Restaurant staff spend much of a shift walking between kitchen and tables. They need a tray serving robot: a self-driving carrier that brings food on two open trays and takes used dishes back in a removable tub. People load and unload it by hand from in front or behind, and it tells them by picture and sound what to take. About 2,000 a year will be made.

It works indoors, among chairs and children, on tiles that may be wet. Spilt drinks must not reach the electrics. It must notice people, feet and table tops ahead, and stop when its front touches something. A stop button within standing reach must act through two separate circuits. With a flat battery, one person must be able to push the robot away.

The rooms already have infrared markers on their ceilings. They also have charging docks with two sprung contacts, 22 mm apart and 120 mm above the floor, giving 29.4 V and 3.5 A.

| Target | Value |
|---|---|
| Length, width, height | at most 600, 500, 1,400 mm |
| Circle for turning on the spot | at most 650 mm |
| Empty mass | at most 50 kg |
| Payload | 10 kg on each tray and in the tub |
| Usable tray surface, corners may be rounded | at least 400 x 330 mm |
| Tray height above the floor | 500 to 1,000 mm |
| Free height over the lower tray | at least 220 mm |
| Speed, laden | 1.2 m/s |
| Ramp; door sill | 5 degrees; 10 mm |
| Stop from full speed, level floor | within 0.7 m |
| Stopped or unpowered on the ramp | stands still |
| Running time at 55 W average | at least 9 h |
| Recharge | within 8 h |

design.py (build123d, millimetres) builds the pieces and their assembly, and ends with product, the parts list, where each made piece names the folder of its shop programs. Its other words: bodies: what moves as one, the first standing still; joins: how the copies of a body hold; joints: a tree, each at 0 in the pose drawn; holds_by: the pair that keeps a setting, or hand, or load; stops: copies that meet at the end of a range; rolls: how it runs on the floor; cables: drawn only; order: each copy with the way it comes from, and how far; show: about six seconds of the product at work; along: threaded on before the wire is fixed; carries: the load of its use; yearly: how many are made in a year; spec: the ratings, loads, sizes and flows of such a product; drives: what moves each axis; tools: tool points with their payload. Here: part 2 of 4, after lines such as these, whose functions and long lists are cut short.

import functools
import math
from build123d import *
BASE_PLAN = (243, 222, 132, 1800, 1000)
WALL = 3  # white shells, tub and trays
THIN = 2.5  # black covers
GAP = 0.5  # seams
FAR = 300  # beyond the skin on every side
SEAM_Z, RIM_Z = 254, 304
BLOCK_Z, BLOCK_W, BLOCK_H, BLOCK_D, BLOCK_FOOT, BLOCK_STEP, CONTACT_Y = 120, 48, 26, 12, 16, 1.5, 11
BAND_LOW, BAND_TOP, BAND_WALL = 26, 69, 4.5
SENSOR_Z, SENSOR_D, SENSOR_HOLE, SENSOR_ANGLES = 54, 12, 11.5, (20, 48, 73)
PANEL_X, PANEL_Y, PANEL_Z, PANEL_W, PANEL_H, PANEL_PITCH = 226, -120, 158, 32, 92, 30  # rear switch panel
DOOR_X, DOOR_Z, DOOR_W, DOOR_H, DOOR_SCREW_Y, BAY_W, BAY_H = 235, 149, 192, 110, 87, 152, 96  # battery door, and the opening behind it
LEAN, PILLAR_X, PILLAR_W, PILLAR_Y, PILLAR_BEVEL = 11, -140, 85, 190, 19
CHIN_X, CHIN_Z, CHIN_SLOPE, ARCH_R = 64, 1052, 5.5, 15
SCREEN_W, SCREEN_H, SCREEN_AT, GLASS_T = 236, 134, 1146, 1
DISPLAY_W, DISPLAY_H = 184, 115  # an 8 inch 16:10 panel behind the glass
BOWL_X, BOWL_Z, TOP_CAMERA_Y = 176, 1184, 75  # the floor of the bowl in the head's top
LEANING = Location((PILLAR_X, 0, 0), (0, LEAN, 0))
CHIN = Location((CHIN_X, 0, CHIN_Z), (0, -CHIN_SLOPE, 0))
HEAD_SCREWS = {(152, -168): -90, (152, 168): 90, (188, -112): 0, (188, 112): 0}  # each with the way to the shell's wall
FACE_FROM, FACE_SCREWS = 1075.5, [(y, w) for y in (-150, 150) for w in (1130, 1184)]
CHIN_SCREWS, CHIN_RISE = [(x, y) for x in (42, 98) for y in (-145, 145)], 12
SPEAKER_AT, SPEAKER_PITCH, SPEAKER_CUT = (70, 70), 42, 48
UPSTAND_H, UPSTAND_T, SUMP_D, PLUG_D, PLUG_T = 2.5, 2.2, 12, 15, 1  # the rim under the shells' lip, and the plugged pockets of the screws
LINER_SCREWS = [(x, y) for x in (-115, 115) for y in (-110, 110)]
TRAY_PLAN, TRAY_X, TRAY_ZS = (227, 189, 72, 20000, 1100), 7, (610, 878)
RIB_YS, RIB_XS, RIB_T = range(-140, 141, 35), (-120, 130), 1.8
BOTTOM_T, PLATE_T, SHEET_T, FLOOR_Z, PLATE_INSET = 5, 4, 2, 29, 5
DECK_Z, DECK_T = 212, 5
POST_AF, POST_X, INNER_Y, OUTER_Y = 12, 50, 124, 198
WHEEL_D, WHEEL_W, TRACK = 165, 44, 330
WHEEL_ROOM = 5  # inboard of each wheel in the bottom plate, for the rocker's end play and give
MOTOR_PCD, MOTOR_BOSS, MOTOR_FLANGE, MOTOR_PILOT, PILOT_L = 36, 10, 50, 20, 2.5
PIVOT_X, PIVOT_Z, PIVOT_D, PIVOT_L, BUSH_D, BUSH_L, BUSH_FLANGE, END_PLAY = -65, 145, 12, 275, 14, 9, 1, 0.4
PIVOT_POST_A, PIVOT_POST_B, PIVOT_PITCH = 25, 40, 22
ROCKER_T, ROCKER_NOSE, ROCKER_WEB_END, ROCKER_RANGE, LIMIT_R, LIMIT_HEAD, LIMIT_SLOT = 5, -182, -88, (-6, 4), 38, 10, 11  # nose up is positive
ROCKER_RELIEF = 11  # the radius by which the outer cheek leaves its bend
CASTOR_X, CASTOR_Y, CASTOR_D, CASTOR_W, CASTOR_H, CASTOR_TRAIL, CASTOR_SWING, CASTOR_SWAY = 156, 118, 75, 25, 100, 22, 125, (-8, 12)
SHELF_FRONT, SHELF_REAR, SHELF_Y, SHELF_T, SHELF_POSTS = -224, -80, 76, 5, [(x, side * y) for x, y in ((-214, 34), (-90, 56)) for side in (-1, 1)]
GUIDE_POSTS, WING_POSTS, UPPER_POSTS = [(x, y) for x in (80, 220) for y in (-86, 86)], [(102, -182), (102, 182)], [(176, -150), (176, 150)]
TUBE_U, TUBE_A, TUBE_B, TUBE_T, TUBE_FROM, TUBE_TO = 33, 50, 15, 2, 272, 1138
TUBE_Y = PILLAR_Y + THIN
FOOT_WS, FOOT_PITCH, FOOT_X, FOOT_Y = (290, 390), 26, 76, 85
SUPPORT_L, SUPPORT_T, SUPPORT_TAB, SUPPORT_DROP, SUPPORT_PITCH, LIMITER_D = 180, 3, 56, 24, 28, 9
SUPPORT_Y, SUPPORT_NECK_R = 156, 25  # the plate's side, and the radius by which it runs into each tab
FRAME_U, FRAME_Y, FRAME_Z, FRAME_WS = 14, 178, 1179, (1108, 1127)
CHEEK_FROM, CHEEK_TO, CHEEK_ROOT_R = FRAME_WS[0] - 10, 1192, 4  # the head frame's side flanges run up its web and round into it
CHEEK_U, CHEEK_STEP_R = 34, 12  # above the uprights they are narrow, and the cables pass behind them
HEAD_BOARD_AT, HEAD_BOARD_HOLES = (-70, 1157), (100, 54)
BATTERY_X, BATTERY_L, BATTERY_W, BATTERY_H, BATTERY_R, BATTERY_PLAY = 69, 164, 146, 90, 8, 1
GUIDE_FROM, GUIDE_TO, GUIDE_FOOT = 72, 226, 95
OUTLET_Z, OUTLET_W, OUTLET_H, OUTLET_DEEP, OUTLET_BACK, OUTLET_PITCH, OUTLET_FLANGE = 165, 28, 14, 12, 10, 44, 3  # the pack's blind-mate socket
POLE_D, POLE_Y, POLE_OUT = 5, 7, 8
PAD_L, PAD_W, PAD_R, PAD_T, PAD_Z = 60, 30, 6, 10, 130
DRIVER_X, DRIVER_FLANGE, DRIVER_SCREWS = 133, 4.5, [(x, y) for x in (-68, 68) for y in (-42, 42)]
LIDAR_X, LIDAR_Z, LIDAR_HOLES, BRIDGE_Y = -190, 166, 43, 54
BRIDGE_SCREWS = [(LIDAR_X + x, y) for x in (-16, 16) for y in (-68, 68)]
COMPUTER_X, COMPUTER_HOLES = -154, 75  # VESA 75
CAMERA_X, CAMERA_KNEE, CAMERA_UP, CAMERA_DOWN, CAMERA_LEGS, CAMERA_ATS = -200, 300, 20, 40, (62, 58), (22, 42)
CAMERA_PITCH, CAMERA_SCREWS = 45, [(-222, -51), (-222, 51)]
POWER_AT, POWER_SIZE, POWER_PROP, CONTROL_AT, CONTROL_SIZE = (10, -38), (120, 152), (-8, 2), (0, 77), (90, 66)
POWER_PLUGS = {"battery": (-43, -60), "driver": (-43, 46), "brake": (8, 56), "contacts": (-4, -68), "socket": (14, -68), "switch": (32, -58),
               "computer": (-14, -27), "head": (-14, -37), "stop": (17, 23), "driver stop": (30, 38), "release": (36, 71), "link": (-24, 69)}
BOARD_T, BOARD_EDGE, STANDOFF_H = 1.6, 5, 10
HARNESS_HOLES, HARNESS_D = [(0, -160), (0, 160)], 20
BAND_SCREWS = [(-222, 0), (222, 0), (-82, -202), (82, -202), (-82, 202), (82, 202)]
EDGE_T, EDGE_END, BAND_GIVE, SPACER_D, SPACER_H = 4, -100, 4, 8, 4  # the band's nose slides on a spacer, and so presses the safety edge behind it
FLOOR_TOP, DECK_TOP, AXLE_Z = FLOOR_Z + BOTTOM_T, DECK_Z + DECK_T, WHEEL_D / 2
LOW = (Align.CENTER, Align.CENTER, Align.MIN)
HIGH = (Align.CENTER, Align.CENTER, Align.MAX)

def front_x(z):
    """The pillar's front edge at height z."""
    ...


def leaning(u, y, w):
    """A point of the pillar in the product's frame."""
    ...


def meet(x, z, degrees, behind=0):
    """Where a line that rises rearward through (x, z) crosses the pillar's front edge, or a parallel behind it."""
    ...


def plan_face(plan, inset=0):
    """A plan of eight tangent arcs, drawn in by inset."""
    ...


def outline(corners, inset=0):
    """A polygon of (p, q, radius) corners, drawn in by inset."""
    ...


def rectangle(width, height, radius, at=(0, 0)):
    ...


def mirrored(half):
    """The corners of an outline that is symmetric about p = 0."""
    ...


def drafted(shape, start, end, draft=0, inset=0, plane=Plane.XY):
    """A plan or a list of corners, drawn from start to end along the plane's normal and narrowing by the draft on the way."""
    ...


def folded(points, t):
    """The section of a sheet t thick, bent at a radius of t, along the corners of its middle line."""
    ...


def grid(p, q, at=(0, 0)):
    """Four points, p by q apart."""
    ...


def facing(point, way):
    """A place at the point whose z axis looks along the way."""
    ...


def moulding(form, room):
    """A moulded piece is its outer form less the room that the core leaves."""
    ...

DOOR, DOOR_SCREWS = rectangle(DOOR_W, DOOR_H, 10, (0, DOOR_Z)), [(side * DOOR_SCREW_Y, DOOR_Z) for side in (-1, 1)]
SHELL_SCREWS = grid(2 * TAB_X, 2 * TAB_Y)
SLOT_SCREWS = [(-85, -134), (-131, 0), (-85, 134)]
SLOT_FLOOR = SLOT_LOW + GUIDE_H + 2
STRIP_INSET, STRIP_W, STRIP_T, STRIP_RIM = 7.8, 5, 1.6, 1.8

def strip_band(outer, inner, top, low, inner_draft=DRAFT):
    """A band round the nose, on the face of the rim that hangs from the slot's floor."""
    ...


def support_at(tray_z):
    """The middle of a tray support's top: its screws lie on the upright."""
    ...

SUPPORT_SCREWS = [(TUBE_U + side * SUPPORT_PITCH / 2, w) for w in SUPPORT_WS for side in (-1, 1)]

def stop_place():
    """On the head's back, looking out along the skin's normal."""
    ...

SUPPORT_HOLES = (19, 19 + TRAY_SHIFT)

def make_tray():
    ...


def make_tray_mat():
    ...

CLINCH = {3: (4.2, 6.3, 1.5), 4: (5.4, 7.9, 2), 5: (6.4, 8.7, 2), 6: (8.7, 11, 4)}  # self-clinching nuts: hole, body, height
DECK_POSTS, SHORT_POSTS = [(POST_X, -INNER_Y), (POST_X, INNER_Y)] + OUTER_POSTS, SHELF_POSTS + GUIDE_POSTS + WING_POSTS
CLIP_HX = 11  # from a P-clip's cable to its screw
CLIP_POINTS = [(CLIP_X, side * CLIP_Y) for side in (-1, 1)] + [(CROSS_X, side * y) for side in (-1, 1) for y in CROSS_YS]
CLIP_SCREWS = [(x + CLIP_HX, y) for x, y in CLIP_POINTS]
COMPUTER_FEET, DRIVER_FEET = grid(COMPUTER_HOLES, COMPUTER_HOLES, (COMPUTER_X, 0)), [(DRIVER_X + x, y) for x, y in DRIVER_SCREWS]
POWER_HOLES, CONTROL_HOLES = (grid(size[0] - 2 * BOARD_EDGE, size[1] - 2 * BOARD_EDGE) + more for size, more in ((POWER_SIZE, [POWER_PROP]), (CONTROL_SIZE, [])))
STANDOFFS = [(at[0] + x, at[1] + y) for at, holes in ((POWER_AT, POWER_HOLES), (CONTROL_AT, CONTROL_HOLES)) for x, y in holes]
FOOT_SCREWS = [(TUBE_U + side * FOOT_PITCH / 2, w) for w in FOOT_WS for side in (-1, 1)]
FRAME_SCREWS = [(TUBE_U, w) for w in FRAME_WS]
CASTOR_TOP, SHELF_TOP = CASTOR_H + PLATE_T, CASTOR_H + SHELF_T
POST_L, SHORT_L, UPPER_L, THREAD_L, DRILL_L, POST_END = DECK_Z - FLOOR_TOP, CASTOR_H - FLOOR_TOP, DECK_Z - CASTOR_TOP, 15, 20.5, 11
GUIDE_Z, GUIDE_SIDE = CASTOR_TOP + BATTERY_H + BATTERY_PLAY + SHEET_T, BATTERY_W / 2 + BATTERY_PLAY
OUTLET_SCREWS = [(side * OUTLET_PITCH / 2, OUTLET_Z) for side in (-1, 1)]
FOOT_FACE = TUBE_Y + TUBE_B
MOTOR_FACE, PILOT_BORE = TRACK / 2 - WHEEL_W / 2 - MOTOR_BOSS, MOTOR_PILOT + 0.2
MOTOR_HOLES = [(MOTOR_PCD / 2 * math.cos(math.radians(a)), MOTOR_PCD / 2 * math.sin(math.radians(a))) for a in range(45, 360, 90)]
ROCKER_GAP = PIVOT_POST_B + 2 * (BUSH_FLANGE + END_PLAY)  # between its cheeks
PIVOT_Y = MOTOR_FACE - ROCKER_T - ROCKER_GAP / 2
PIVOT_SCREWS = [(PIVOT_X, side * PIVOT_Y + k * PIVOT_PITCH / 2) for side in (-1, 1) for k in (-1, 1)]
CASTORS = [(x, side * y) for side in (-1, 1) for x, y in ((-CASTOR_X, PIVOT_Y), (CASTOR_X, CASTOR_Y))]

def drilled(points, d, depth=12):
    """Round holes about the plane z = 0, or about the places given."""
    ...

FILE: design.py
def make_bottom_plate():
    """Each hub motor, once it is off its pilot, comes out downward through its opening; with the plate off, both rockers do."""
    with BuildPart() as plate:
        with BuildSketch():
            add(plan_face(BASE_PLAN, PLATE_INSET))
            inner, outer = TRACK / 2 - WHEEL_W / 2 - WHEEL_ROOM, TRACK / 2 + WHEEL_W / 2 + PILOT_L + 1
            for side in (-1, 1):
                half = [(WHEEL_D / 2 + 2, outer, 5), (WHEEL_D / 2 + 2, inner, 5), (MOTOR_FLANGE / 2 + 2, inner, 3), (MOTOR_FLANGE / 2 + 2, MOTOR_FACE - 2, 3)]
                add(outline([(x, side * y, r) for x, y, r in mirrored(half)]), mode=Mode.SUBTRACT)
            with Locations(*[(x + sum(CASTOR_SWAY) / 2, y) for x, y in CASTORS[::2]]):  # the front castors sway with their rockers
                SlotCenterToCenter(CASTOR_SWAY[1] - CASTOR_SWAY[0], CASTOR_SWING, mode=Mode.SUBTRACT)
            for points, d in ((CASTORS[1::2], CASTOR_SWING), (DECK_POSTS + SHORT_POSTS + PIVOT_SCREWS, 6.6), (BAND_SCREWS, 4), (STANDOFFS, 3)):
                with Locations(*points):
                    Circle(d / 2, mode=Mode.SUBTRACT)
        extrude(amount=BOTTOM_T)
    return plate.part


def make_front_shelf():
    """Between the rockers, for the navigation computer and the lidar."""
    with BuildPart() as shelf:
        with BuildSketch():
            add(outline([(x, y, 8) for y, x, _ in mirrored([(SHELF_Y, SHELF_REAR, 0), (SHELF_Y, SHELF_FRONT, 0)])]))
            for points, d in ((SHELF_POSTS, 6.6), (COMPUTER_FEET, 4.5), (BRIDGE_SCREWS, 4)):
                with Locations(*points):
                    Circle(d / 2, mode=Mode.SUBTRACT)
        extrude(amount=SHELF_T)
    return shelf.part


def make_rear_castor_plate():
    """The battery slides in on its top, and the motor driver hangs under it."""
    with BuildPart() as plate:
        with BuildSketch():
            half = [(96, 58, 10), (132, 92, 10), (194, 92, 5), (194, 128, 10), (160, 196, 30), (100, DOOR_X - WALL - GAP, 20)]
            add(outline([(x, y, r) for y, x, r in mirrored(half)]))
            for points, d in ((GUIDE_POSTS + WING_POSTS + UPPER_POSTS, 6.6), (CASTORS[1::2], 10.5), (DRIVER_FEET, 4)):
                with Locations(*points):
                    Circle(d / 2, mode=Mode.SUBTRACT)
        extrude(amount=PLATE_T)
    return plate.part


def make_deck():
    with BuildPart() as deck:
        with BuildSketch():
            add(plan_face(BASE_PLAN, PLATE_INSET))
            for points, d in ((DECK_POSTS + UPPER_POSTS + PIVOT_SCREWS, 6.6), (HARNESS_HOLES, HARNESS_D), (SHELL_SCREWS + LINER_SCREWS + SLOT_SCREWS + CAMERA_SCREWS + CLIP_SCREWS, 4)):
                with Locations(*points):
                    Circle(d / 2, mode=Mode.SUBTRACT)
        extrude(amount=DECK_T)
    return deck.part


def tapped(d, core, thread_l, drill_l):
    """A blind tapped hole, countersunk, from z = 0 along +z."""
    return turned((0, 0), (d / 2 + 0.3, 0), (d / 2, 0.3), (d / 2, thread_l), (core / 2, thread_l), (core / 2, drill_l - 0.3 * core), (0, drill_l))


def post(length):
    """Hexagon bar, which a spanner or a gripper holds against its screws; tapped M6 at both ends."""
    with BuildPart() as body:
        with BuildSketch():
            RegularPolygon(POST_AF / 2, 6, major_radius=False)
        extrude(amount=length)
        add(turned((0, 0), (POST_END / 2, 0), (POST_END / 2 + 2, 2), (POST_END / 2 + 2, length - 2), (POST_END / 2, length), (0, length)), mode=Mode.INTERSECT)
        for end in (Location(), facing((0, 0, length), (0, 0, -1))):
            add(end * tapped(6, 5, THREAD_L, DRILL_L), mode=Mode.SUBTRACT)
    return body.part


def make_deck_post():
    return post(POST_L)


def make_short_post():
    return post(SHORT_L)


def make_upper_post():
    return post(UPPER_L)


PIVOT_H = PIVOT_Z - FLOOR_TOP
PIVOT_TAPS = ([facing((0, k * PIVOT_PITCH / 2, z), (0, 0, way)) for z, way in ((0, 1), (POST_L, -1)) for k in (-1, 1)]
              + [facing((0, PIVOT_POST_B / 2, PIVOT_H + LIMIT_R), (0, -1, 0))])


def make_pivot_post():
    """It stands between a rocker's cheeks and holds the axle; +y is its outer side, with the screw whose head limits the rocker."""
    with BuildPart() as body:
        Box(PIVOT_POST_A, PIVOT_POST_B, POST_L, align=LOW)
        for place in PIVOT_TAPS:
            add(place * tapped(6, 5, THREAD_L, DRILL_L), mode=Mode.SUBTRACT)
        with Locations(facing((0, 0, PIVOT_H), (0, 1, 0))):
            Cylinder(PIVOT_D / 2, PIVOT_POST_B, mode=Mode.SUBTRACT)  # H7
        chamfer([edge for edge in body.edges().filter_by(GeomType.CIRCLE) if abs(edge.radius - PIVOT_D / 2) < 0.01], 0.5)
        with Locations(facing((0, 0, PIVOT_H), (-1, 0, 0))):
            Cylinder(2.5, PIVOT_POST_A, align=LOW, mode=Mode.SUBTRACT)  # M5 for the set screw
    return body.part


def make_rocker_right():
    """A channel that see-saws on the axle: a castor under its web in front, the hub motor on its outer cheek behind. So the tyre takes its share of every load."""
    half, web, root = (ROCKER_GAP + ROCKER_T) / 2, CASTOR_H + ROCKER_T / 2, CASTOR_H + 2 * ROCKER_T + 2
    eye, lobe, horn, arch = 16, MOTOR_FLANGE / 2 + 4, PIVOT_Z + LIMIT_R + 14, root + ROCKER_RELIEF + 0.5
    nose = [(ROCKER_NOSE, root + 16, 5), (ROCKER_NOSE, root, 0)]
    inner = nose + [(PIVOT_X + eye, root, 10), (PIVOT_X + eye, PIVOT_Z + eye, 14), (PIVOT_X - eye - 8, PIVOT_Z + eye, 10)]
    outer = nose + [(ROCKER_WEB_END, root, 0), (ROCKER_WEB_END, arch, ROCKER_RELIEF), (PIVOT_X, arch, 20),
                    (5 - lobe, AXLE_Z - lobe, 20), (lobe, AXLE_Z - lobe, 26), (lobe, AXLE_Z + 22, 24), (PIVOT_X + 18, PIVOT_Z + 19, 12),
                    (PIVOT_X + 18, horn, 10), (PIVOT_X - 18, horn, 10), (PIVOT_X - 18, PIVOT_Z + 18, 8)]
    play = math.degrees((LIMIT_SLOT - LIMIT_HEAD) / 2 / LIMIT_R)
    ends = [Vector(PIVOT_X, PIVOT_Z) + Vector(0, LIMIT_R).rotate(Axis.Z, angle) for angle in (ROCKER_RANGE[0] + play, ROCKER_RANGE[1] - play)]
    with BuildPart() as rocker:
        add(drafted(folded([(PIVOT_Y - half, root), (PIVOT_Y - half, web), (PIVOT_Y + half, web), (PIVOT_Y + half, root)], ROCKER_T), ROCKER_NOSE, ROCKER_WEB_END, plane=Plane.YZ))
        for y, cheek in ((PIVOT_Y - half, inner), (PIVOT_Y + half, outer)):
            add(drafted(cheek, -y - ROCKER_T / 2, ROCKER_T / 2 - y, plane=Plane.XZ))
        with BuildSketch(Plane.XZ):
            with Locations((PIVOT_X, PIVOT_Z)):
                Circle(BUSH_D / 2)  # H7, in line through both cheeks
            with Locations(Location((ends[0] + ends[1]) / 2, sum(ROCKER_RANGE) / 2)):
                SlotCenterToCenter((ends[1] - ends[0]).length, LIMIT_SLOT)  # round the limit screw's head
            with Locations((0, AXLE_Z)):
                Circle(PILOT_BORE / 2)
                with Locations(*MOTOR_HOLES):  # 4 x M6 on PCD 36
                    Circle(3.3)
        extrude(amount=-FAR, mode=Mode.SUBTRACT)
        add(drilled([(-CASTOR_X, PIVOT_Y, web)], 10.5), mode=Mode.SUBTRACT)
    return rocker.part


def make_rocker_left():
    return mirror(make_rocker_right(), Plane.XZ)


def ring(outside, bore, height):
    with BuildPart() as body:
        Cylinder(outside / 2, height, align=LOW)
        Cylinder(bore / 2, height, align=LOW, mode=Mode.SUBTRACT)
    return body.part


def make_battery_pad():
    with BuildPart() as pad:
        with BuildSketch():
            RectangleRounded(PAD_L, PAD_W, PAD_R)
        extrude(amount=PAD_T)
    return pad.part


def top_hat(half, reach, low, top, t):
    """The section of a bridge with legs at +-half inside and feet out to +-reach."""
    side = [(reach, low + t / 2), (half + t / 2, low + t / 2), (half + t / 2, top - t / 2)]
    return folded(side + [(-p, q) for p, q in side[::-1]], t)


def make_battery_guide():
    """A tunnel for the pack. The ear in front stops it and carries its socket; the flanges behind take the door's screws."""
    with BuildPart() as guide:
        add(drafted(top_hat(GUIDE_SIDE, GUIDE_FOOT, CASTOR_TOP, GUIDE_Z, SHEET_T), GUIDE_FROM, GUIDE_TO, plane=Plane.YZ))
        ear, top, leg, back = BATTERY_X - SHEET_T / 2, GUIDE_Z - SHEET_T / 2, GUIDE_SIDE + SHEET_T / 2, DOOR_X - WALL - SHEET_T / 2
        add(drafted(folded([(ear, OUTLET_Z - 15), (ear, top), (GUIDE_FROM + 5, top)], SHEET_T), -35, 35, plane=Plane.XZ))
        for side in (-1, 1):
            add(drafted(folded([(GUIDE_TO - 5, side * leg), (back, side * leg), (back, side * GUIDE_FOOT)], SHEET_T), DOOR_Z - 15, DOOR_Z + 15))
        add(drafted(rectangle(OUTLET_W + 1, OUTLET_H + 1, 2, (0, OUTLET_Z)), ear - SHEET_T, ear + SHEET_T, plane=Plane.YZ), mode=Mode.SUBTRACT)
        add(drilled([(x, y, CASTOR_TOP) for x, y in GUIDE_POSTS], 6.6), mode=Mode.SUBTRACT)
        for x, points, d in ((ear, OUTLET_SCREWS, 3), (back, DOOR_SCREWS, 4)):
            add(drilled([facing((x, y, z), (1, 0, 0)) for y, z in points], CLINCH[d][0], 4), mode=Mode.SUBTRACT)
    return guide.part


def make_lidar_bridge():
    with BuildPart() as bridge:
        add(drafted(top_hat(BRIDGE_Y, SHELF_Y, SHELF_TOP, LIDAR_Z, SHEET_T), LIDAR_X - 28, LIDAR_X + 28, plane=Plane.YZ))
        add(drilled([(x, y, SHELF_TOP) for x, y in BRIDGE_SCREWS], 4.5), mode=Mode.SUBTRACT)
        add(drilled([(x, y, LIDAR_Z) for x, y in grid(LIDAR_HOLES, LIDAR_HOLES, (LIDAR_X, 0))], 3.4), mode=Mode.SUBTRACT)
    return bridge.part


# The lower camera looks up at table tops. The upper one looks down at the floor, from 120 ahead of the band, for feet and steps.
KNEES = [Location((CAMERA_X + SHEET_T / 2, 0, CAMERA_KNEE), (0, CAMERA_UP, 0))]
KNEES.append(KNEES[0] * Location((0, 0, CAMERA_LEGS[0]), (0, -CAMERA_UP - CAMERA_DOWN, 0)))
CAMERAS = [knee * Pos(-SHEET_T / 2, 0, at) for knee, at in zip(KNEES, CAMERA_ATS)]
CAMERA_FIXINGS = [place * facing((SHEET_T, side * CAMERA_PITCH / 2, 0), (1, 0, 0)) for place in CAMERAS for side in (-1, 1)]


def make_camera_bracket():
    with BuildPart() as bracket:
        foot, corners = DECK_TOP + SHEET_T / 2, [place.position for place in (*KNEES, KNEES[1] * Pos(0, 0, CAMERA_LEGS[1]))]
        add(drafted(folded([(CAMERA_SCREWS[0][0] - 9, foot), (corners[0].X, foot), *[(p.X, p.Z) for p in corners]], SHEET_T), -58, 58, plane=Plane.XZ))
        add(drilled([(x, y, DECK_TOP) for x, y in CAMERA_SCREWS], 4.5), mode=Mode.SUBTRACT)
        add(drilled(CAMERA_FIXINGS, 3.4), mode=Mode.SUBTRACT)
    return bracket.part


def make_pillar_foot_right():
    with BuildPart() as foot:
        middle = FOOT_FACE + PLATE_T / 2
        add(drafted(folded([(FOOT_Y, DECK_TOP + PLATE_T / 2), (middle, DECK_TOP + PLATE_T / 2), (middle, 420)], PLATE_T), -FOOT_X, FOOT_X, plane=Plane.YZ))
        tops = [leaning(TUBE_U + side * TUBE_A / 2, 0, FOOT_WS[1] + 14) for side in (1, -1)]
        add(drafted([(-FOOT_X, DECK_Z, 0), (FOOT_X, DECK_Z, 0), (FOOT_X, DECK_TOP + 30, 10), *[(p.X, p.Z, 5) for p in tops], (-FOOT_X, RIM_Z - 14, 0)],
                    -FAR, 0, plane=Plane.XZ), mode=Mode.INTERSECT)
        add(drilled([(x, y, DECK_TOP) for x, y in DECK_POSTS + PIVOT_SCREWS], 6.6), mode=Mode.SUBTRACT)
        add(drilled([(*HARNESS_HOLES[1], DECK_TOP)], HARNESS_D + 10), mode=Mode.SUBTRACT)
        add(drilled([(x, y, DECK_TOP) for x, y in CLIP_SCREWS], 5), mode=Mode.SUBTRACT)  # over the tips of the clips' screws
        add(drilled([facing(leaning(u, middle, w), (0, 1, 0)) for u, w in FOOT_SCREWS], CLINCH[6][0]), mode=Mode.SUBTRACT)
    return foot.part


def make_pillar_foot_left():
    return mirror(make_pillar_foot_right(), Plane.XZ)


# The upright's screws: (across, along, the wall that they hold, hole, way for head and key through the other wall)
UPRIGHT_HOLES = ([(u - TUBE_U, w - TUBE_FROM, 1, 6.6, 11) for u, w in FOOT_SCREWS]
                 + [(u - TUBE_U, w - TUBE_FROM, -1, 5.5, 10) for u, w in SUPPORT_SCREWS + FRAME_SCREWS])
TUBE_R = 3


def make_upright():
    """A steel tube along z; +y is its outer side."""
    with BuildPart() as tube:
        with BuildSketch():
            RectangleRounded(TUBE_A, TUBE_B, TUBE_R)
            RectangleRounded(TUBE_A - 2 * TUBE_T, TUBE_B - 2 * TUBE_T, TUBE_R - TUBE_T, mode=Mode.SUBTRACT)
        extrude(amount=TUBE_TO - TUBE_FROM)
        for x, z, wall, d, access in UPRIGHT_HOLES:
            for side, size in ((wall, d), (-wall, access)):
                with Locations(facing((x, 0, z), (0, side, 0))):
                    Cylinder(size / 2, TUBE_B, align=LOW, mode=Mode.SUBTRACT)
    return tube.part


@functools.cache
def grommet_bodies():
    """A soft liner for an upright's sawn end, which lies on z = 0; its spigot is 0.5 larger than the bore."""
    section, lip = rectangle(TUBE_A, TUBE_B, TUBE_R + 2), 2
    with BuildPart() as form:
        add(drafted(section, 0, lip, 1, 0.1))
        add(drafted(section, 0, -5, 1, TUBE_T - 0.25))
        add(drafted(section, lip + 0.1, lip / 2, 45, TUBE_T + 0.6), mode=Mode.SUBTRACT)
    return form.part, drafted(section, -6, lip / 2, 1, TUBE_T + 1.6)


def make_tube_grommet():
    return moulding(*grommet_bodies())


def make_tray_support():
    neck = [(SUPPORT_L / 2, SUPPORT_Y, 10), (SUPPORT_TAB / 2, SUPPORT_Y, SUPPORT_NECK_R), (SUPPORT_TAB / 2, PILLAR_Y - 2 * SUPPORT_T, 0)]
    with BuildPart() as support:
        with BuildSketch():
            add(outline(mirrored([(x, -y, r) for x, y, r in neck[::-1]] + neck)))
        extrude(amount=-SUPPORT_T)
        tab, low = PILLAR_Y - SUPPORT_T / 2, -SUPPORT_DROP - 13
        add(drafted(folded([(-tab, low), (-tab, -SUPPORT_T / 2), (tab, -SUPPORT_T / 2), (tab, low)], SUPPORT_T), -SUPPORT_TAB / 2, SUPPORT_TAB / 2, plane=Plane.YZ))
        fillet(support.edges().filter_by(Axis.Y).group_by(Axis.Z)[0], 10)
        with BuildSketch():
            with GridLocations(0, 126, 1, 2):
                RectangleRounded(104, 100, 20)
            with Locations(*[point for x in SUPPORT_HOLES for point in grid(2 * x, RIB_YS[-1] - RIB_YS[0])]):
                Circle(2.25)
        extrude(amount=-SUPPORT_T, mode=Mode.SUBTRACT)
        add(drilled([facing(leaning(u, side * tab, w) - support_at(TRAY_ZS[0]), (0, 1, 0)) for u, w in SUPPORT_SCREWS[:2] for side in (-1, 1)], CLINCH[5][0]), mode=Mode.SUBTRACT)
    return support.part


HEAD_BOARD_POSTS = grid(*HEAD_BOARD_HOLES, HEAD_BOARD_AT)
SPEAKER_HOLES = grid(SPEAKER_PITCH, SPEAKER_PITCH, SPEAKER_AT)
TOP_CAMERA_HOLES = [(BOWL_X, TOP_CAMERA_Y + side * 13) for side in (-1, 1)]


def make_head_frame():
    """A channel across the head; each side flange is bolted to an upright, and stiffens the web up to the top."""
    with BuildPart() as frame:
        behind, top = (FRAME_U + SHEET_T / 2) / math.cos(math.radians(LEAN)), FRAME_Z - SHEET_T / 2
        tail = (CHIN * Pos(112, 0, CHIN_RISE + SHEET_T / 2)).position
        add(drafted(folded([(198, top), (front_x(top) + behind, top), meet(tail.X, tail.Z, CHIN_SLOPE, behind), (tail.X, tail.Z)], SHEET_T), -FRAME_Y, FRAME_Y, plane=Plane.XZ))
        web, side = FRAME_U + SHEET_T / 2, TUBE_Y - SHEET_T / 2
        add(LEANING * drafted(folded([(58, -side), (web, -side), (web, side), (58, side)], SHEET_T), CHEEK_FROM, CHEEK_TO))
        fillet([frame.edges().sort_by_distance(leaning(web, way * FRAME_Y, w))[0] for way in (-1, 1) for w in (CHEEK_FROM, CHEEK_TO)], CHEEK_ROOT_R)
        cable_way = [(CHEEK_U, TUBE_TO, CHEEK_STEP_R), (FAR, TUBE_TO, 0), (FAR, CHEEK_TO, 0), (CHEEK_U, CHEEK_TO, 0)]
        add(LEANING * drafted(cable_way, -FAR, FAR, plane=Plane.XZ), mode=Mode.SUBTRACT)
        with BuildSketch(Plane.XY.offset(FRAME_Z)):
            with Locations((198, -FRAME_Y), (198, FRAME_Y)):  # the corners clear the shell
                RegularPolygon(20, 4)
            with Locations((BOWL_X, TOP_CAMERA_Y)):
                Circle(7.5)
        extrude(amount=-SHEET_T, mode=Mode.SUBTRACT)
        with BuildSketch(Plane(LEANING * facing((FRAME_U, 30, SCREEN_AT), (1, 0, 0)))):
            RectangleRounded(36, 36, 6)  # the screen's cable
        extrude(amount=SHEET_T, mode=Mode.SUBTRACT)
        for places, d in (([(x, y, FRAME_Z) for x, y in HEAD_SCREWS] + [CHIN * Pos(x, y, CHIN_RISE) for x, y in CHIN_SCREWS], CLINCH[4][0]),
                          ([CHIN * Pos(x, y, CHIN_RISE) for x, y in SPEAKER_HOLES] + [LEANING * facing((web, y, w), (1, 0, 0)) for y, w in HEAD_BOARD_POSTS], CLINCH[3][0]),
                          ([LEANING * facing((u, way * side, w), (0, 1, 0)) for u, w in FRAME_SCREWS for way in (-1, 1)], CLINCH[5][0]),
                          ([LEANING * facing((web, y, w), (1, 0, 0)) for y, w in FACE_SCREWS], 4.5),
                          ([(x, y, FRAME_Z) for x, y in TOP_CAMERA_HOLES], 3.4), ([CHIN * Pos(*SPEAKER_AT, CHIN_RISE)], SPEAKER_CUT)):
            add(drilled([Location(place) if isinstance(place, tuple) else place for place in places], d, 6), mode=Mode.SUBTRACT)
    return frame.part


CONTACT_D, CONTACT_H, CONTACT_STUD, CONTACT_THREAD = 14, 1.5, 25, 10


def make_charging_contact():
    with BuildPart() as contact:
        Cylinder(CONTACT_D / 2, CONTACT_H, align=LOW)
        Cylinder(2, CONTACT_STUD, align=HIGH)  # M4 at its end
        chamfer([contact.edges().filter_by(GeomType.CIRCLE).sort_by(Axis.Z)[k] for k in (0, -1)], 0.5)
    return contact.part


def bare_board(size, holes):
    with BuildPart() as board:
        with BuildSketch():
            RectangleRounded(*size, 3)
            with Locations(*holes):
                Circle(1.6, mode=Mode.SUBTRACT)
        extrude(amount=BOARD_T)
    return board.part


def make_power_board():
    x, y = POWER_PLUGS["brake"]
    with BuildPart() as board:
        add(bare_board(POWER_SIZE, POWER_HOLES))
        add(drilled([(x + side * 10.9, y - 3) for side in (-1, 1)], 3), mode=Mode.SUBTRACT)  # the pegs of the brake's Mega-Fit socket
    return board.part


def make_control_board():
    return bare_board(CONTROL_SIZE, CONTROL_HOLES)


# The 6.5 inch hub motor, bought as a unit: z = 0 is the middle of the tyre, and the mounting boss lies at +z
AXLE_D, BEARING_D, BEARING_W, BEARING_AT, STATOR_D, STACK, RIM_D, SLOTS, POLES = 17, 35, 10, 11, 104, 24, 126, 27, 30
BOSS_FACE = WHEEL_W / 2 + MOTOR_BOSS


def turned(*points):
    with BuildPart() as body:
        with BuildSketch(Plane.XZ):
            Polygon(*points, align=None)
        revolve()
    return body.part


def make_hub_axle():
    with BuildPart() as axle:
        add(turned((0, -BEARING_AT - BEARING_W + 2), (AXLE_D / 2, -BEARING_AT - BEARING_W + 2), (AXLE_D / 2, WHEEL_W / 2 + 1), (MOTOR_FLANGE / 2, WHEEL_W / 2 + 1), (MOTOR_FLANGE / 2, BOSS_FACE),
                   (MOTOR_PILOT / 2, BOSS_FACE), (MOTOR_PILOT / 2, BOSS_FACE + PILOT_L - 0.5), (MOTOR_PILOT / 2 - 0.5, BOSS_FACE + PILOT_L), (4.5, BOSS_FACE + PILOT_L), (4.5, 4), (0, 4)))
        add(drilled([(x, y, BOSS_FACE) for x, y in MOTOR_HOLES], 6, 2 * MOTOR_BOSS), mode=Mode.SUBTRACT)
    return axle.part


def make_hub_stator():
    with BuildPart() as stator:
        with BuildSketch():
            Circle(STATOR_D / 2)
            Circle(STATOR_D / 2 - 2.5, mode=Mode.SUBTRACT)
            with PolarLocations(STATOR_D / 2, SLOTS, start_angle=180 / SLOTS):
                Rectangle(8, 2.2, mode=Mode.SUBTRACT)
            with PolarLocations(42, SLOTS):
                Rectangle(17, 4)
            Circle(35)
            Circle(29, mode=Mode.SUBTRACT)
        extrude(amount=STACK / 2, both=True)
        add(turned((AXLE_D / 2, -9), (11, -9), (11, -2), (30, -2), (30, 2), (11, 2), (11, BEARING_AT), (AXLE_D / 2, BEARING_AT)))
    return stator.part


def make_hub_winding():
    with BuildPart() as winding:
        with PolarLocations(42.5, SLOTS):
            Box(12, 8, STACK + 7)
            Box(12, 4, STACK, mode=Mode.SUBTRACT)
        add(Pos(0, 0, -STACK / 2 - 3) * ring(76, 70, 2))  # the star point and the links between the coils
    return winding.part


def make_hub_encoder():
    """The ring board with three Hall sensors and the encoder's read head."""
    return ring(70, 52, BOARD_T)


def make_hub_magnets():
    with BuildPart() as magnets:
        add(Pos(0, 0, -STACK / 2) * ring(RIM_D - 8, STATOR_D + 6, STACK))
        with PolarLocations(STATOR_D / 2 + 2.1, POLES):
            Box(3, 9.5, STACK)
    return magnets.part


def make_hub_rotor():
    half, seat = WHEEL_W / 2, BEARING_D / 2
    return turned((0, -half), (RIM_D / 2, -half), (RIM_D / 2, half), (RIM_D / 2 - 4, half), (RIM_D / 2 - 4, 3 - half), (seat + 4, 3 - half), (seat + 4, -9), (seat, -9),
                  (seat, -9 - BEARING_W), (seat - 2, -9 - BEARING_W), (seat - 2, 2 - half), (0, 2 - half))


def make_hub_cover():
    half, seat = WHEEL_W / 2, BEARING_D / 2
    return turned((AXLE_D / 2 + 0.5, half), (AXLE_D / 2 + 0.5, half - 0.7), (seat - 2, half - 0.7), (seat - 2, BEARING_AT + BEARING_W), (seat, BEARING_AT + BEARING_W), (seat, BEARING_AT),
                  (seat + 4, BEARING_AT), (seat + 4, half - 3), (RIM_D / 2 - 4, half - 3), (RIM_D / 2 - 4, half))


def make_hub_tyre():
    with BuildPart() as tyre:
        with BuildSketch(Plane.XZ):
            add(outline([(RIM_D / 2, -WHEEL_W / 2, 0), (WHEEL_D / 2, -WHEEL_W / 2, 9), (WHEEL_D / 2, WHEEL_W / 2, 9), (RIM_D / 2, WHEEL_W / 2, 0)]))
            with Locations((WHEEL_D / 2, 0)), GridLocations(0, 12, 1, 2):
                Rectangle(4, 2.5, mode=Mode.SUBTRACT)
        revolve()
    return tyre.part


def make_bearing_inner():
    return ring(22.8, AXLE_D, BEARING_W)


def make_bearing_outer():
    return ring(BEARING_D, 23, BEARING_W)


# Swivel castor: z = 0 is its seat, and the wheel trails to +x
CASTOR_AXLE = (CASTOR_TRAIL, 0, CASTOR_D / 2 - CASTOR_H)


def make_castor_head():
    return turned((0, -9.4), (8.5, -9.4), (8.5, -7.4), (6, -7.4), (6, -5), (20, -5), (20, -2), (18, 0), (5, 0), (5, 17), (4, 18), (0, 18))


def make_castor_fork():
    with BuildPart() as fork:
        with BuildSketch(Plane.XY.offset(-5.2)):
            Circle(20)
            Rectangle(28, CASTOR_W + 8)
            Circle(6.1, mode=Mode.SUBTRACT)
        extrude(amount=-2)
        for side in (-1, 1):
            with BuildSketch(Plane.XZ.offset(side * (CASTOR_W / 2 + 3))):
                Polygon((-14, -6), (CASTOR_TRAIL - 7, CASTOR_AXLE[2] - 4), (CASTOR_TRAIL + 8, CASTOR_AXLE[2] + 1), (14, -6), align=None)
                with Locations((CASTOR_TRAIL, CASTOR_AXLE[2])):
                    Circle(8.5)
            extrude(amount=1, both=True)
        with Locations(facing(CASTOR_AXLE, (0, 1, 0))):
            Cylinder(3, CASTOR_W + 12)
    return fork.part


def make_castor_wheel():
    with BuildPart() as wheel:
        Cylinder(CASTOR_D / 2, CASTOR_W)
        fillet(wheel.edges().filter_by(GeomType.CIRCLE), 5)
        Cylinder(CASTOR_D / 2 - 8, CASTOR_W, mode=Mode.SUBTRACT)
        Cylinder(CASTOR_D / 2 - 8, CASTOR_W / 2)
        Cylinder(8, CASTOR_W + 3.6)
        Hole(3.1)
    return wheel.part


def make_bush():
    """Flanged plain bush 12 x 14 x 9: z = 0 is the underside of its flange."""
    bore, outside, end = PIVOT_D / 2 + 0.02, BUSH_D / 2 + 0.04, BUSH_FLANGE - BUSH_L  # oversize, to be pressed into an H7 bore
    return turned((bore, end), (BUSH_D / 2 - 0.5, end), (outside, end + 0.8), (outside, 0), (10, 0), (10, BUSH_FLANGE), (bore + 0.3, BUSH_FLANGE), (bore, BUSH_FLANGE - 0.3))


PIVOT_FIT = 0.03  # f7


def make_pivot_axle():
    with BuildPart() as axle:
        Cylinder((PIVOT_D - PIVOT_FIT) / 2, PIVOT_L)
        chamfer(axle.edges().filter_by(GeomType.CIRCLE), 1)
    return axle.part


# Bought electrics, by their outsides
def rounded_box(length, width, height, radius):
    with BuildPart() as body:
        with BuildSketch():
            RectangleRounded(length, width, radius)
        extrude(amount=height)
    return body.part

def make_battery():
    """It slides in toward -x, onto its socket; z = 0 is its underside and x = 0 its front."""
    with BuildPart() as battery:
        add(Pos(BATTERY_L / 2, 0, 0) * rounded_box(BATTERY_L, BATTERY_W, BATTERY_H, BATTERY_R))
        fillet(battery.faces().sort_by(Axis.Z)[-1].edges(), 4)
        at = (0, OUTLET_Z - CASTOR_TOP)
        add(drafted(rectangle(OUTLET_PITCH + 12, OUTLET_H + 10, 3, at), 0, OUTLET_FLANGE + 4, plane=Plane.YZ), mode=Mode.SUBTRACT)
        add(drafted(rectangle(OUTLET_W, OUTLET_H, 2, at), 0, OUTLET_DEEP, inset=-0.5, plane=Plane.YZ), mode=Mode.SUBTRACT)
        add(drilled([facing((OUTLET_DEEP, side * POLE_Y, at[1]), BACK) for side in (-1, 1)], POLE_D, 2 * POLE_OUT + 2), mode=Mode.SUBTRACT)
        add(drafted([(BATTERY_L, 48, 0), (BATTERY_L, 70, 0), (BATTERY_L - 6, 70, 0), (BATTERY_L - 6, 84, 2), (BATTERY_L - 28, 84, 8), (BATTERY_L - 28, 48, 8)],
                    -45, 45, plane=Plane.XZ), mode=Mode.SUBTRACT)  # the grip that it is drawn out by
    return battery.part


def make_battery_socket():
    """The back of its flange lies on z = 0, and its nose points to +z."""
    with BuildPart() as socket:
        add(rounded_box(OUTLET_PITCH + 8, OUTLET_H + 6, OUTLET_FLANGE, 3))
        add(Pos(0, 0, -OUTLET_BACK) * rounded_box(OUTLET_W, OUTLET_H, OUTLET_DEEP + OUTLET_BACK, 2))
        chamfer(socket.faces().sort_by(Axis.Z)[-1].edges(), 1.5)
        add(drilled([(y, 0) for y, _ in OUTLET_SCREWS], 3.4), mode=Mode.SUBTRACT)
        add(drilled([(side * POLE_Y, 0) for side in (-1, 1)], POLE_D, 2 * OUTLET_DEEP), mode=Mode.SUBTRACT)
    return socket.part


def make_socket_pin():
    tip = OUTLET_DEEP + POLE_OUT
    return turned((0, -OUTLET_BACK), (POLE_D / 2, -OUTLET_BACK), (POLE_D / 2, tip - 1), (POLE_D / 2 - 1, tip), (0, tip))


def make_motor_driver():
    with BuildPart() as driver:
        add(rounded_box(150, 97, DRIVER_FLANGE, 4))
        add(rounded_box(122, 84, 31, 3))
        with Locations((0, 0, 31)), GridLocations(0, 8, 1, 9):
            Box(110, 4, 6, mode=Mode.SUBTRACT)  # fins
        with Locations((-65, 0, 18)), GridLocations(0, 14, 1, 5):
            Box(9, 13, 16)  # terminals of the motors, the supply, CAN and the stop inputs
        add(drilled(DRIVER_SCREWS, 4.5), mode=Mode.SUBTRACT)
    return driver.part


def make_computer():
    with BuildPart() as computer:
        add(rounded_box(96, 104, 44, 4))
        with Locations((0, 0, 44)), GridLocations(0, 8, 1, 11):
            Box(96, 5, 20, mode=Mode.SUBTRACT)  # fins
        with Locations((48, 0, 18)), GridLocations(0, 16, 1, 6):
            Box(4, 12, 9)  # plugs
        add(drilled(grid(COMPUTER_HOLES, COMPUTER_HOLES), 4, 16), mode=Mode.SUBTRACT)
    return computer.part


def make_lidar():
    with BuildPart() as lidar:
        add(rounded_box(56, 56, 18, 7))
        Cylinder(26, 41, align=LOW)
        fillet(lidar.faces().sort_by(Axis.Z)[-1].edges(), 3)
        add(drilled(grid(LIDAR_HOLES, LIDAR_HOLES), 3, 12), mode=Mode.SUBTRACT)
    return lidar.part


def make_depth_camera():
    """Its back lies on x = 0, and it looks to -x."""
    with BuildPart() as camera:
        with BuildSketch(Plane.YZ):
            SlotOverall(90, 25)
        extrude(amount=-25)
        with Locations(*[facing((-25, y, 0), (1, 0, 0)) for y in (-32, -16, 6, 32)]):
            Cylinder(4.5, 2, mode=Mode.SUBTRACT)
        add(drilled([facing((0, side * CAMERA_PITCH / 2, 0), (1, 0, 0)) for side in (-1, 1)], 3, 12), mode=Mode.SUBTRACT)
    return camera.part


def make_top_camera():
    with BuildPart() as camera:
        add(Pos(0, 0, -12) * rounded_box(28, 34, 12, 3))
        Cylinder(7, BOWL_Z - FRAME_Z + SHEET_T, align=LOW)
        add(drilled([(0, y - TOP_CAMERA_Y) for _, y in TOP_CAMERA_HOLES], 3, 12), mode=Mode.SUBTRACT)
    return camera.part


def make_screen():
    """The cover glass lies on z = 0 to 1, the panel and its driver behind it."""
    with BuildPart() as screen:
        add(rounded_box(SCREEN_W, SCREEN_H, GLASS_T, 4))
        add(rounded_box(DISPLAY_W, DISPLAY_H, 7, 2))
        add(rounded_box(120, 50, 11, 2))
    return screen.part


def make_head_computer():
    with BuildPart() as board:
        add(bare_board((HEAD_BOARD_HOLES[0] + 10, HEAD_BOARD_HOLES[1] + 10), grid(*HEAD_BOARD_HOLES)))
        add(rounded_box(34, 34, 11, 1))  # heat sink
        with Locations((0, 0, BOARD_T)), GridLocations(76, 18, 2, 3):
            Box(14, 12, 8, align=LOW)  # plugs
    return board.part


SPEAKER_W, SPEAKER_DEEP, SPEAKER_BASKET, SPEAKER_MAGNET, SPEAKER_HOLE = 52, 32, 18, 40, 3.4


def make_speaker_frame():
    """Its flange's back lies on z = 0, and the sound goes to +z."""
    mouth, floor = SPEAKER_CUT / 2 - 1.5, SPEAKER_CUT / 2 - 2
    with BuildPart() as frame:
        add(turned((0, -SPEAKER_BASKET), (floor, -SPEAKER_BASKET), (mouth + 0.9, 0), (mouth + 0.9, 0.8), (mouth, 0.8), (floor - 0.9, 0.8 - SPEAKER_BASKET), (0, 0.8 - SPEAKER_BASKET)))
        with PolarLocations((mouth + floor) / 2, 4), Locations((0, 0, -SPEAKER_BASKET * 0.48)):
            Box(12, SPEAKER_CUT * 0.42, SPEAKER_BASKET / 2, mode=Mode.SUBTRACT)
        with BuildSketch():
            with BuildSketch(mode=Mode.PRIVATE) as rounds:
                Circle(SPEAKER_W / 2)
                with GridLocations(SPEAKER_PITCH, SPEAKER_PITCH, 2, 2):
                    Circle(SPEAKER_HOLE)
            make_hull(rounds.sketch.edges())
            Circle(mouth, mode=Mode.SUBTRACT)
            with GridLocations(SPEAKER_PITCH, SPEAKER_PITCH, 2, 2):
                Circle(SPEAKER_HOLE / 2, mode=Mode.SUBTRACT)
        extrude(amount=0.8)
        with Locations((0, 0, -SPEAKER_BASKET), (0, 0, 3 - SPEAKER_DEEP)):
            Cylinder(SPEAKER_MAGNET / 2 - 1, 3, align=HIGH)
        with Locations((0, 0, -SPEAKER_BASKET)):
            Cylinder(8, SPEAKER_DEEP - SPEAKER_BASKET, align=HIGH)
    return frame.part


def make_speaker_magnet():
    with BuildPart() as magnet:
        add(Pos(0, 0, 3 - SPEAKER_DEEP) * ring(SPEAKER_MAGNET, SPEAKER_MAGNET / 2, 8))
        chamfer(magnet.edges().filter_by(GeomType.CIRCLE), 0.5)
    return magnet.part


def make_speaker_cone():
    edge, coil, low, roll = SPEAKER_CUT / 2 - 2, 8.6, 2.5 - SPEAKER_BASKET, 0.08 * SPEAKER_W
    with BuildPart() as cone:
        with BuildSketch(Plane.XZ):
            with BuildLine():
                for z in (0.8, 1.2):
                    Line((edge + 2, z), (edge, z))
                    ThreePointArc((edge, z), (edge - roll / 2, z + 0.35 * roll), (edge - roll, z))
                    Line((edge - roll, z), (coil, low + z))
                    ThreePointArc((coil, low + z), (coil / 2, low + z + 0.26 * coil), (0, low + z + 0.35 * coil))
                Line((edge + 2, 0.8), (edge + 2, 1.2))
                Line((0, low + 0.35 * coil + 0.8), (0, low + 0.35 * coil + 1.2))
            make_face()
        revolve()
        with BuildSketch(Plane.XY.offset(0.8)):
            Circle(SPEAKER_W / 2 - 0.5)
            Circle(edge + 1, mode=Mode.SUBTRACT)
            with GridLocations(SPEAKER_PITCH, SPEAKER_PITCH, 2, 2):
                Circle(SPEAKER_HOLE, mode=Mode.SUBTRACT)
        extrude(amount=1.2)
    return cone.part


def make_speaker_terminals():
    with BuildPart() as terminals:
        with Locations((0, 0.9 - SPEAKER_MAGNET / 2, -SPEAKER_BASKET)):
            Box(10, 2.8, 1, align=(Align.CENTER, Align.MAX, Align.MAX))
            with Locations((-3, 0, -1), (3, 0, -1)):
                Box(2.4, 4.1, 0.5, align=(Align.CENTER, Align.MAX, Align.MAX))
    return terminals.part


def make_led_strip():
    """Its back is stuck on the slot liner's rim, and its LEDs face the light guide."""
    return strip_band(-STRIP_T, 0, SLOT_FLOOR - THIN - GAP, SLOT_FLOOR - THIN - GAP - STRIP_W)


def make_safety_edge():
    """A switching strip along the bottom plate's front edge."""
    low = FLOOR_Z + (BOTTOM_T - EDGE_T) / 2
    with BuildPart() as strip:
        add(drafted(BASE_PLAN, low, low + EDGE_T, inset=PLATE_INSET - EDGE_T))
        add(drafted(BASE_PLAN, low, low + EDGE_T, inset=PLATE_INSET), mode=Mode.SUBTRACT)
        with Locations((EDGE_END, 0, low)):
            Box(2 * FAR, 2 * FAR, 40, align=(Align.MIN, Align.CENTER, Align.CENTER), mode=Mode.SUBTRACT)
    return strip.part


def make_sump_plug():
    """Its head lies on z = 0, and its shank grips the pocket."""
    r = SUMP_D / 2
    return turned((0, PLUG_T), (PLUG_D / 2, PLUG_T), (PLUG_D / 2, 0), (r + 0.1, 0), (r + 0.1, -5), (r - 0.6, -6), (r - 1.6, -6), (r - 1.6, -0.5), (0, -0.5))


def make_range_sensor():
    """Its bezel lies on the bumper, and its barb behind the bumper's wall."""
    r = SENSOR_D / 2
    return turned((0, -8), (r - 0.5, -8), (r + 0.3, -BAND_WALL - 0.2), (r, -BAND_WALL - 0.2), (r, 0.35), (r + 1, 0.35), (r + 0.6, 1), (4, 1), (4, 0.5), (0, 0.5))


STOP_D, STOP_COLLAR, STOP_HEAD, STOP_RISE, STOP_DEEP, STOP_THREAD, STOP_TAB = 16, 20, 30, 27, 28, 9.5, 6
BUTTON_D, BUTTON_CAP, BUTTON_THREAD, BUTTON_DEEP, BUTTON_TAB = 19, 14.5, 16, 30, 7
SOLD_PANEL = 2  # the panel that their nuts are drawn for


def make_stop_body():
    with BuildPart() as body:
        Cylinder(STOP_COLLAR / 2, 5, align=LOW)
        fillet(body.edges().group_by(Axis.Z)[-1], 1.2)
        Cylinder(STOP_D / 2, STOP_THREAD, align=HIGH)
        Cylinder(0.41 * STOP_D + 0.15, 10, align=LOW, mode=Mode.SUBTRACT)
    return body.part


def make_stop_head():
    with BuildPart() as head:
        with Locations((0, 0, STOP_RISE)):
            Cylinder(STOP_HEAD / 2, 14, align=HIGH)
        fillet(head.edges().group_by(Axis.Z)[-1], 7)
        fillet(head.edges().group_by(Axis.Z)[0], 1.5)
        with Locations((0, 0, 4.2)):
            Cylinder(0.41 * STOP_D, 20, align=LOW)
        with BuildSketch(Plane.XY.offset(STOP_RISE)):  # the arrows of the twist release
            for angle in (0, 120, 240):
                SlotArc(CenterArc((0, 0), 5.7, angle, 60), 1.05)
            with PolarLocations(5.7, 3):
                RegularPolygon(2.1, 3, rotation=30)
        extrude(amount=-0.7, mode=Mode.SUBTRACT)
    return head.part


def make_stop_nut():
    with BuildPart() as nut:
        add(Pos(0, 0, -SOLD_PANEL - 4) * ring(STOP_COLLAR, STOP_D, 4))
        with PolarLocations(STOP_COLLAR / 2, 12):
            Cylinder(1, 20, mode=Mode.SUBTRACT)
    return nut.part


def make_stop_contacts():
    with BuildPart() as contacts:
        add(Pos(0, 0, -STOP_THREAD - 6) * rounded_box(STOP_COLLAR, STOP_COLLAR, 6, 2))
        with Locations((0, 0, -STOP_DEEP)):
            with GridLocations(8.8, 0, 2, 1):
                Box(8.5, 17.8, STOP_DEEP - STOP_THREAD - 6, align=LOW)
            with GridLocations(8.8, 13.32, 2, 2):
                Box(2.8, 0.5, STOP_TAB, align=HIGH)
    return contacts.part


def make_button_body():
    with BuildPart() as body:
        Cylinder(11, 2, align=LOW)
        chamfer(body.edges().sort_by(Axis.Z)[-1], 0.8)
        Cylinder(BUTTON_D / 2, BUTTON_THREAD, align=HIGH)
        Cylinder(BUTTON_D / 2 - 1, BUTTON_DEEP, align=HIGH)
        with Locations((0, 0, -BUTTON_DEEP)), GridLocations(4.75, 0, 3, 1):
            Box(0.5, 2.8, BUTTON_TAB, align=HIGH)
            with Locations(Location((0, 0, 2 - BUTTON_TAB), (0, 90, 0))):
                Cylinder(0.6, 1, mode=Mode.SUBTRACT)
        with Locations((0, 0, -3.1)):
            Cylinder(BUTTON_CAP / 2 + 0.1, 9, align=LOW, mode=Mode.SUBTRACT)
    return body.part


def make_button_cap():
    with BuildPart() as cap:
        with Locations((0, 0, -0.5)):
            Cylinder(BUTTON_CAP / 2, 2.8, align=LOW)
        fillet(cap.edges().sort_by(Axis.Z)[-1], 0.25)
    return cap.part


def make_button_nut():
    with BuildPart() as nut:
        with BuildSketch(Plane.XY.offset(-SOLD_PANEL)):
            RegularPolygon(11, 6, major_radius=False)
            Circle(BUTTON_D / 2 + 0.04, mode=Mode.SUBTRACT)
        extrude(amount=-3)
    return nut.part


def make_charge_socket():
    with BuildPart() as socket:
        add(turned((0, -14), (6, -14), (6, 0), (6.9, 0), (6.9, 2), (3.15, 2), (3.15, -8), (1.2, -8), (1.2, 0), (0, 0)))
        with Locations((0, 0, -14)), GridLocations(3, 0, 3, 1):
            Box(0.4, 2.2, 4.5, align=HIGH)
    return socket.part


TERMINAL_T, TERMINAL_BARREL, TERMINAL_NECK, TERMINAL_SLEEVE = 0.75, 3.3, 7, 10


def make_ring_terminal():
    with BuildPart() as terminal:
        with BuildSketch():
            Circle(4)
            Rectangle(TERMINAL_NECK - 0.2, 2.8, align=(Align.MIN, Align.CENTER))
            Circle(2.15, mode=Mode.SUBTRACT)
        extrude(amount=TERMINAL_T)
        add(facing((TERMINAL_NECK - 0.8, 0, TERMINAL_BARREL / 2), (1, 0, 0)) * ring(TERMINAL_BARREL, TERMINAL_BARREL - 2 * TERMINAL_T, 4.8))
    return terminal.part


def make_terminal_sleeve():
    with BuildPart() as sleeve:
        add(facing((TERMINAL_NECK, 0, TERMINAL_BARREL / 2), (1, 0, 0)) * ring(4.3, TERMINAL_BARREL + 0.06, TERMINAL_SLEEVE))
        fillet(sleeve.edges().filter_by(GeomType.CIRCLE).group_by(Axis.X)[-1].sort_by(SortBy.RADIUS)[-1], 0.2)
    return sleeve.part


def make_snap_bushing():
    r = HARNESS_D / 2
    with BuildPart() as bushing:
        add(turned((r - 1.3, 1.5), (r + 2, 1.5), (r + 2, 0), (r - 0.1, 0), (r - 0.1, -DECK_T - 0.1), (r + 0.5, -DECK_T - 0.1), (r - 0.5, -DECK_T - 3), (r - 1.3, -DECK_T - 3)))
        with PolarLocations(r, 4):
            Box(6, 1.5, 2 * DECK_T, align=HIGH, mode=Mode.SUBTRACT)
    return bushing.part


CLIP_D, CLIP_W, CLIP_T, CLIP_END = 6, 10, 1.2, 16
CLIP_H, CLIP_AXIS = 2 * CLIP_T + 0.2, CLIP_D / 2 + CLIP_T


def make_cable_clip():
    """Its lower leg lies on z = 0, and the cable runs along y."""
    r, bend, upper = CLIP_AXIS - CLIP_T / 2, 1 + CLIP_T / 2, CLIP_H - CLIP_T / 2
    fall = math.degrees(math.asin((CLIP_AXIS - upper - bend) / (r + bend)))
    x = (r + bend) * math.cos(math.radians(fall))
    with BuildPart() as band:
        with BuildLine(Plane.XZ) as path:
            Line((CLIP_END, CLIP_T / 2), (0, CLIP_T / 2))
            CenterArc((0, CLIP_AXIS), r, -90, -270 - fall)
            CenterArc((x, upper + bend), bend, 180 - fall, 90 + fall)
            Line((x, upper), (CLIP_END, upper))
        with BuildSketch(Plane((CLIP_END, 0, CLIP_T / 2), x_dir=(0, 1, 0), z_dir=(-1, 0, 0))):
            Rectangle(CLIP_W, CLIP_T)
        sweep(path=path.line)
        with Locations((CLIP_HX, 0)):
            Hole(2.2)
        fillet(band.edges().filter_by(Axis.Z).group_by(Axis.X)[-1], 4)
    return band.part


# Fasteners
def make_limiter():
    with BuildPart() as limiter:
        add(ring(LIMITER_D, 5.5, THIN))
        with PolarLocations(LIMITER_D / 2 + 0.1, 20):
            Box(0.7, 0.7, 3 * THIN, rotation=(0, 0, 45), mode=Mode.SUBTRACT)  # knurl
    return limiter.part


def make_screw(d, length, head_d, head_h, key, dome=0):
    with BuildPart() as screw:
        Cylinder(head_d / 2, head_h, align=LOW)
        fillet(screw.edges().sort_by(Axis.Z)[-1], dome or d / 10)
        Cylinder(d / 2, length, align=HIGH)
        chamfer(screw.edges().sort_by(Axis.Z)[0], d / 8)
        with BuildSketch(Plane.XY.offset(head_h)):
            if key:
                RegularPolygon(key / 2, 6, major_radius=False)
            else:
                for angle in (0, 90):
                    Rectangle(d * 0.9, d / 5, rotation=angle)
        extrude(amount=-head_h * 0.55, mode=Mode.SUBTRACT)
    return screw.part


def make_set_screw(d, length, key):
    with BuildPart() as screw:
        Cylinder(d / 2, length, align=HIGH)
        chamfer(screw.edges().sort_by(Axis.Z)[0], 0.6)
        with BuildSketch():
            RegularPolygon(key / 2, 6, major_radius=False)
        extrude(amount=-length / 3, mode=Mode.SUBTRACT)
    return screw.part


def make_nut(d, flats, height, flange=0):
    with BuildPart() as nut:
        with BuildSketch():
            RegularPolygon(flats / 2, 6, major_radius=False)
        extrude(amount=height)
        if flange:
            Cylinder(flange / 2, 2, align=LOW)
        Hole(d / 2)
    return nut.part


def make_clinch_nut(d):
    hole, body, height = CLINCH[d]
    return turned((d / 2, -0.9), (hole / 2, -0.9), (hole / 2, 0), (body / 2, 0), (body / 2, height), (d / 2, height))


def make_standoff():
    with BuildPart() as standoff:
        Cylinder(3.245, STANDOFF_H, align=LOW)
        chamfer(standoff.edges().filter_by(GeomType.CIRCLE), 0.44)
        with BuildSketch():
            RegularPolygon(2.75, 6, major_radius=False, rotation=30)
        extrude(amount=STANDOFF_H, mode=Mode.INTERSECT)
        add(turned((0, 0), (1.175, 0), (1.175, -0.75), (1.5, -0.75), (1.5, -5.7), (1.2, -6), (0, -6)))
        with Locations((0, 0, STANDOFF_H)):
            Hole(1.5, 6)
    return standoff.part


SIDES = (-1, 1)  # left, right
UP, DOWN, AHEAD, BACK = (0, 0, 1), (0, 0, -1), (-1, 0, 0), (1, 0, 0)
ALONG, ACROSS = ((LEANING * Pos(way)).position - LEANING.position for way in (UP, BACK))
UNDER = (CHIN * Pos(DOWN)).position - CHIN.position
WHEELS = [facing((0, side * TRACK / 2, AXLE_Z), (0, -side, 0)) for side in SIDES]
BEARINGS = [wheel * Pos(0, 0, z) for wheel in WHEELS for z in (-9 - BEARING_W, BEARING_AT)]
CASTOR_SEATS = [Pos(x, y, CASTOR_H) for x, y in CASTORS]
CONTACT_X, CONTACT_BACK = -BASE_PLAN[0] - BLOCK_D, WALL - BASE_PLAN[0] + 0.1
NUT_H = 3.2  # each ring terminal is clamped between two nuts, with no plastic in the joint
PANEL_PLACES = [facing((PANEL_X, PANEL_Y, PANEL_Z + k * PANEL_PITCH), BACK) for k in (1, -1, 0)]
STOP_AT = stop_place()
PIVOT_POSTS = [Location((PIVOT_X, side * PIVOT_Y, FLOOR_TOP), (0, 0, 90 - 90 * side)) for side in SIDES]
OUTLET = Plane((BATTERY_X, 0, OUTLET_Z), x_dir=(0, 1, 0), z_dir=BACK).location
TERMINALS = [Plane((CONTACT_BACK + 0.8 + NUT_H, side * CONTACT_Y, BLOCK_Z), x_dir=UP, z_dir=BACK).location for side in SIDES]
UPRIGHTS = [LEANING * Location((TUBE_U, side * (TUBE_Y + TUBE_B / 2), TUBE_FROM), (0, 0, 90 - 90 * side)) for side in SIDES]
CLIPS = [Plane((x, y, DECK_Z), x_dir=BACK, z_dir=DOWN).location for x, y in CLIP_POINTS]
SPEAKER = CHIN * Location((*SPEAKER_AT, CHIN_RISE), (0, 180, 0))
BOARD_Z = FLOOR_TOP + STANDOFF_H
HEAD_BOARD_U = FRAME_U + 8


def on_pillar(u, y, w, way):
    return facing(leaning(u, y, w), way)


def on_web(u, y, w):
    """A place on the head frame's web: x runs across the robot, z rearward."""
    return LEANING * Plane((u, y, w), x_dir=(0, 1, 0), z_dir=BACK).location


if __name__ == "__main__":
    m6x12, m6x16, m6x20 = (make_screw(6, length, 10.5, 3.3, 4, 2.8) for length in (12, 16, 20))
    m6x10, m5x10 = make_screw(6, 10, 10, 6, 5), make_screw(5, 10, 8.5, 5, 4)
    m4x8, m4x10 = (make_screw(4, length, 7.6, 2.2, 2.5, 1.9) for length in (8, 10))
    m3x6, m3x8 = (make_screw(3, length, 5.6, 2.4, 0, 1.3) for length in (6, 8))
    tapping, set_screw = make_screw(3.5, 13, 6.6, 2.9, 0, 1.3), make_set_screw(5, 6, 2.5)
    clinch = {d: make_clinch_nut(d) for d in CLINCH}
    deck_post, short_post, upper_post, pivot_post, bush, plug = make_deck_post(), make_short_post(), make_upper_post(), make_pivot_post(), make_bush(), make_sump_plug()
    axle, stator, winding, encoder, magnets, rotor, hub_cover, tyre, inner_ring, outer_ring = (
        make_hub_axle(), make_hub_stator(), make_hub_winding(), make_hub_encoder(), make_hub_magnets(), make_hub_rotor(), make_hub_cover(), make_hub_tyre(),
        make_bearing_inner(), make_bearing_outer())
    castor_head, fork, castor_wheel, castor_nut = make_castor_head(), make_castor_fork(), make_castor_wheel(), make_nut(10, 15, 10, 21.8)
    upright, support, tray, mat, limiter = make_upright(), make_tray_support(), make_tray(), make_tray_mat(), make_limiter()
    grommet, clip, socket_pin = make_tube_grommet(), make_cable_clip(), make_socket_pin()
    standoff, clinch_standoff, bushing, camera, sensor = make_standoff(), ring(4.2, 3, 8), make_snap_bushing(), make_depth_camera(), make_range_sensor()
    contact, washer, terminal, sleeve, contact_nut = make_charging_contact(), ring(9, 4.3, 0.8), make_ring_terminal(), make_terminal_sleeve(), make_nut(4, 7, NUT_H)
    button, button_cap, button_nut = make_button_body(), make_button_cap(), make_button_nut()
    assembly = Compound(children=[
        Pos(0, 0, FLOOR_Z) * make_bottom_plate(),  # Bottom plate-1
        make_safety_edge(),  # Safety edge-1
        *[Pos(x, y, FLOOR_TOP) * deck_post for x, y in DECK_POSTS],  # Deck post
        *[Pos(x, y, FLOOR_TOP) * short_post for x, y in SHORT_POSTS],  # Short post
        *[place * pivot_post for place in PIVOT_POSTS],  # Pivot post
        *[facing((x, y, FLOOR_Z), DOWN) * m6x16 for x, y in DECK_POSTS + SHORT_POSTS + PIVOT_SCREWS],  # Post screw
        make_rocker_left(),  # Rocker left-1
        make_rocker_right(),  # Rocker right-1
        *[facing((PIVOT_X, side * PIVOT_Y + way * ROCKER_GAP / 2, PIVOT_Z), (0, -way, 0)) * bush for side in SIDES for way in SIDES],  # Pivot bush
        facing((PIVOT_X, 0, PIVOT_Z), (0, 1, 0)) * make_pivot_axle(),  # Pivot axle-1
        *[place * facing(((PIVOT_FIT - PIVOT_D) / 2 - 6, 0, PIVOT_H), AHEAD) * set_screw for place in PIVOT_POSTS],  # Axle set screw
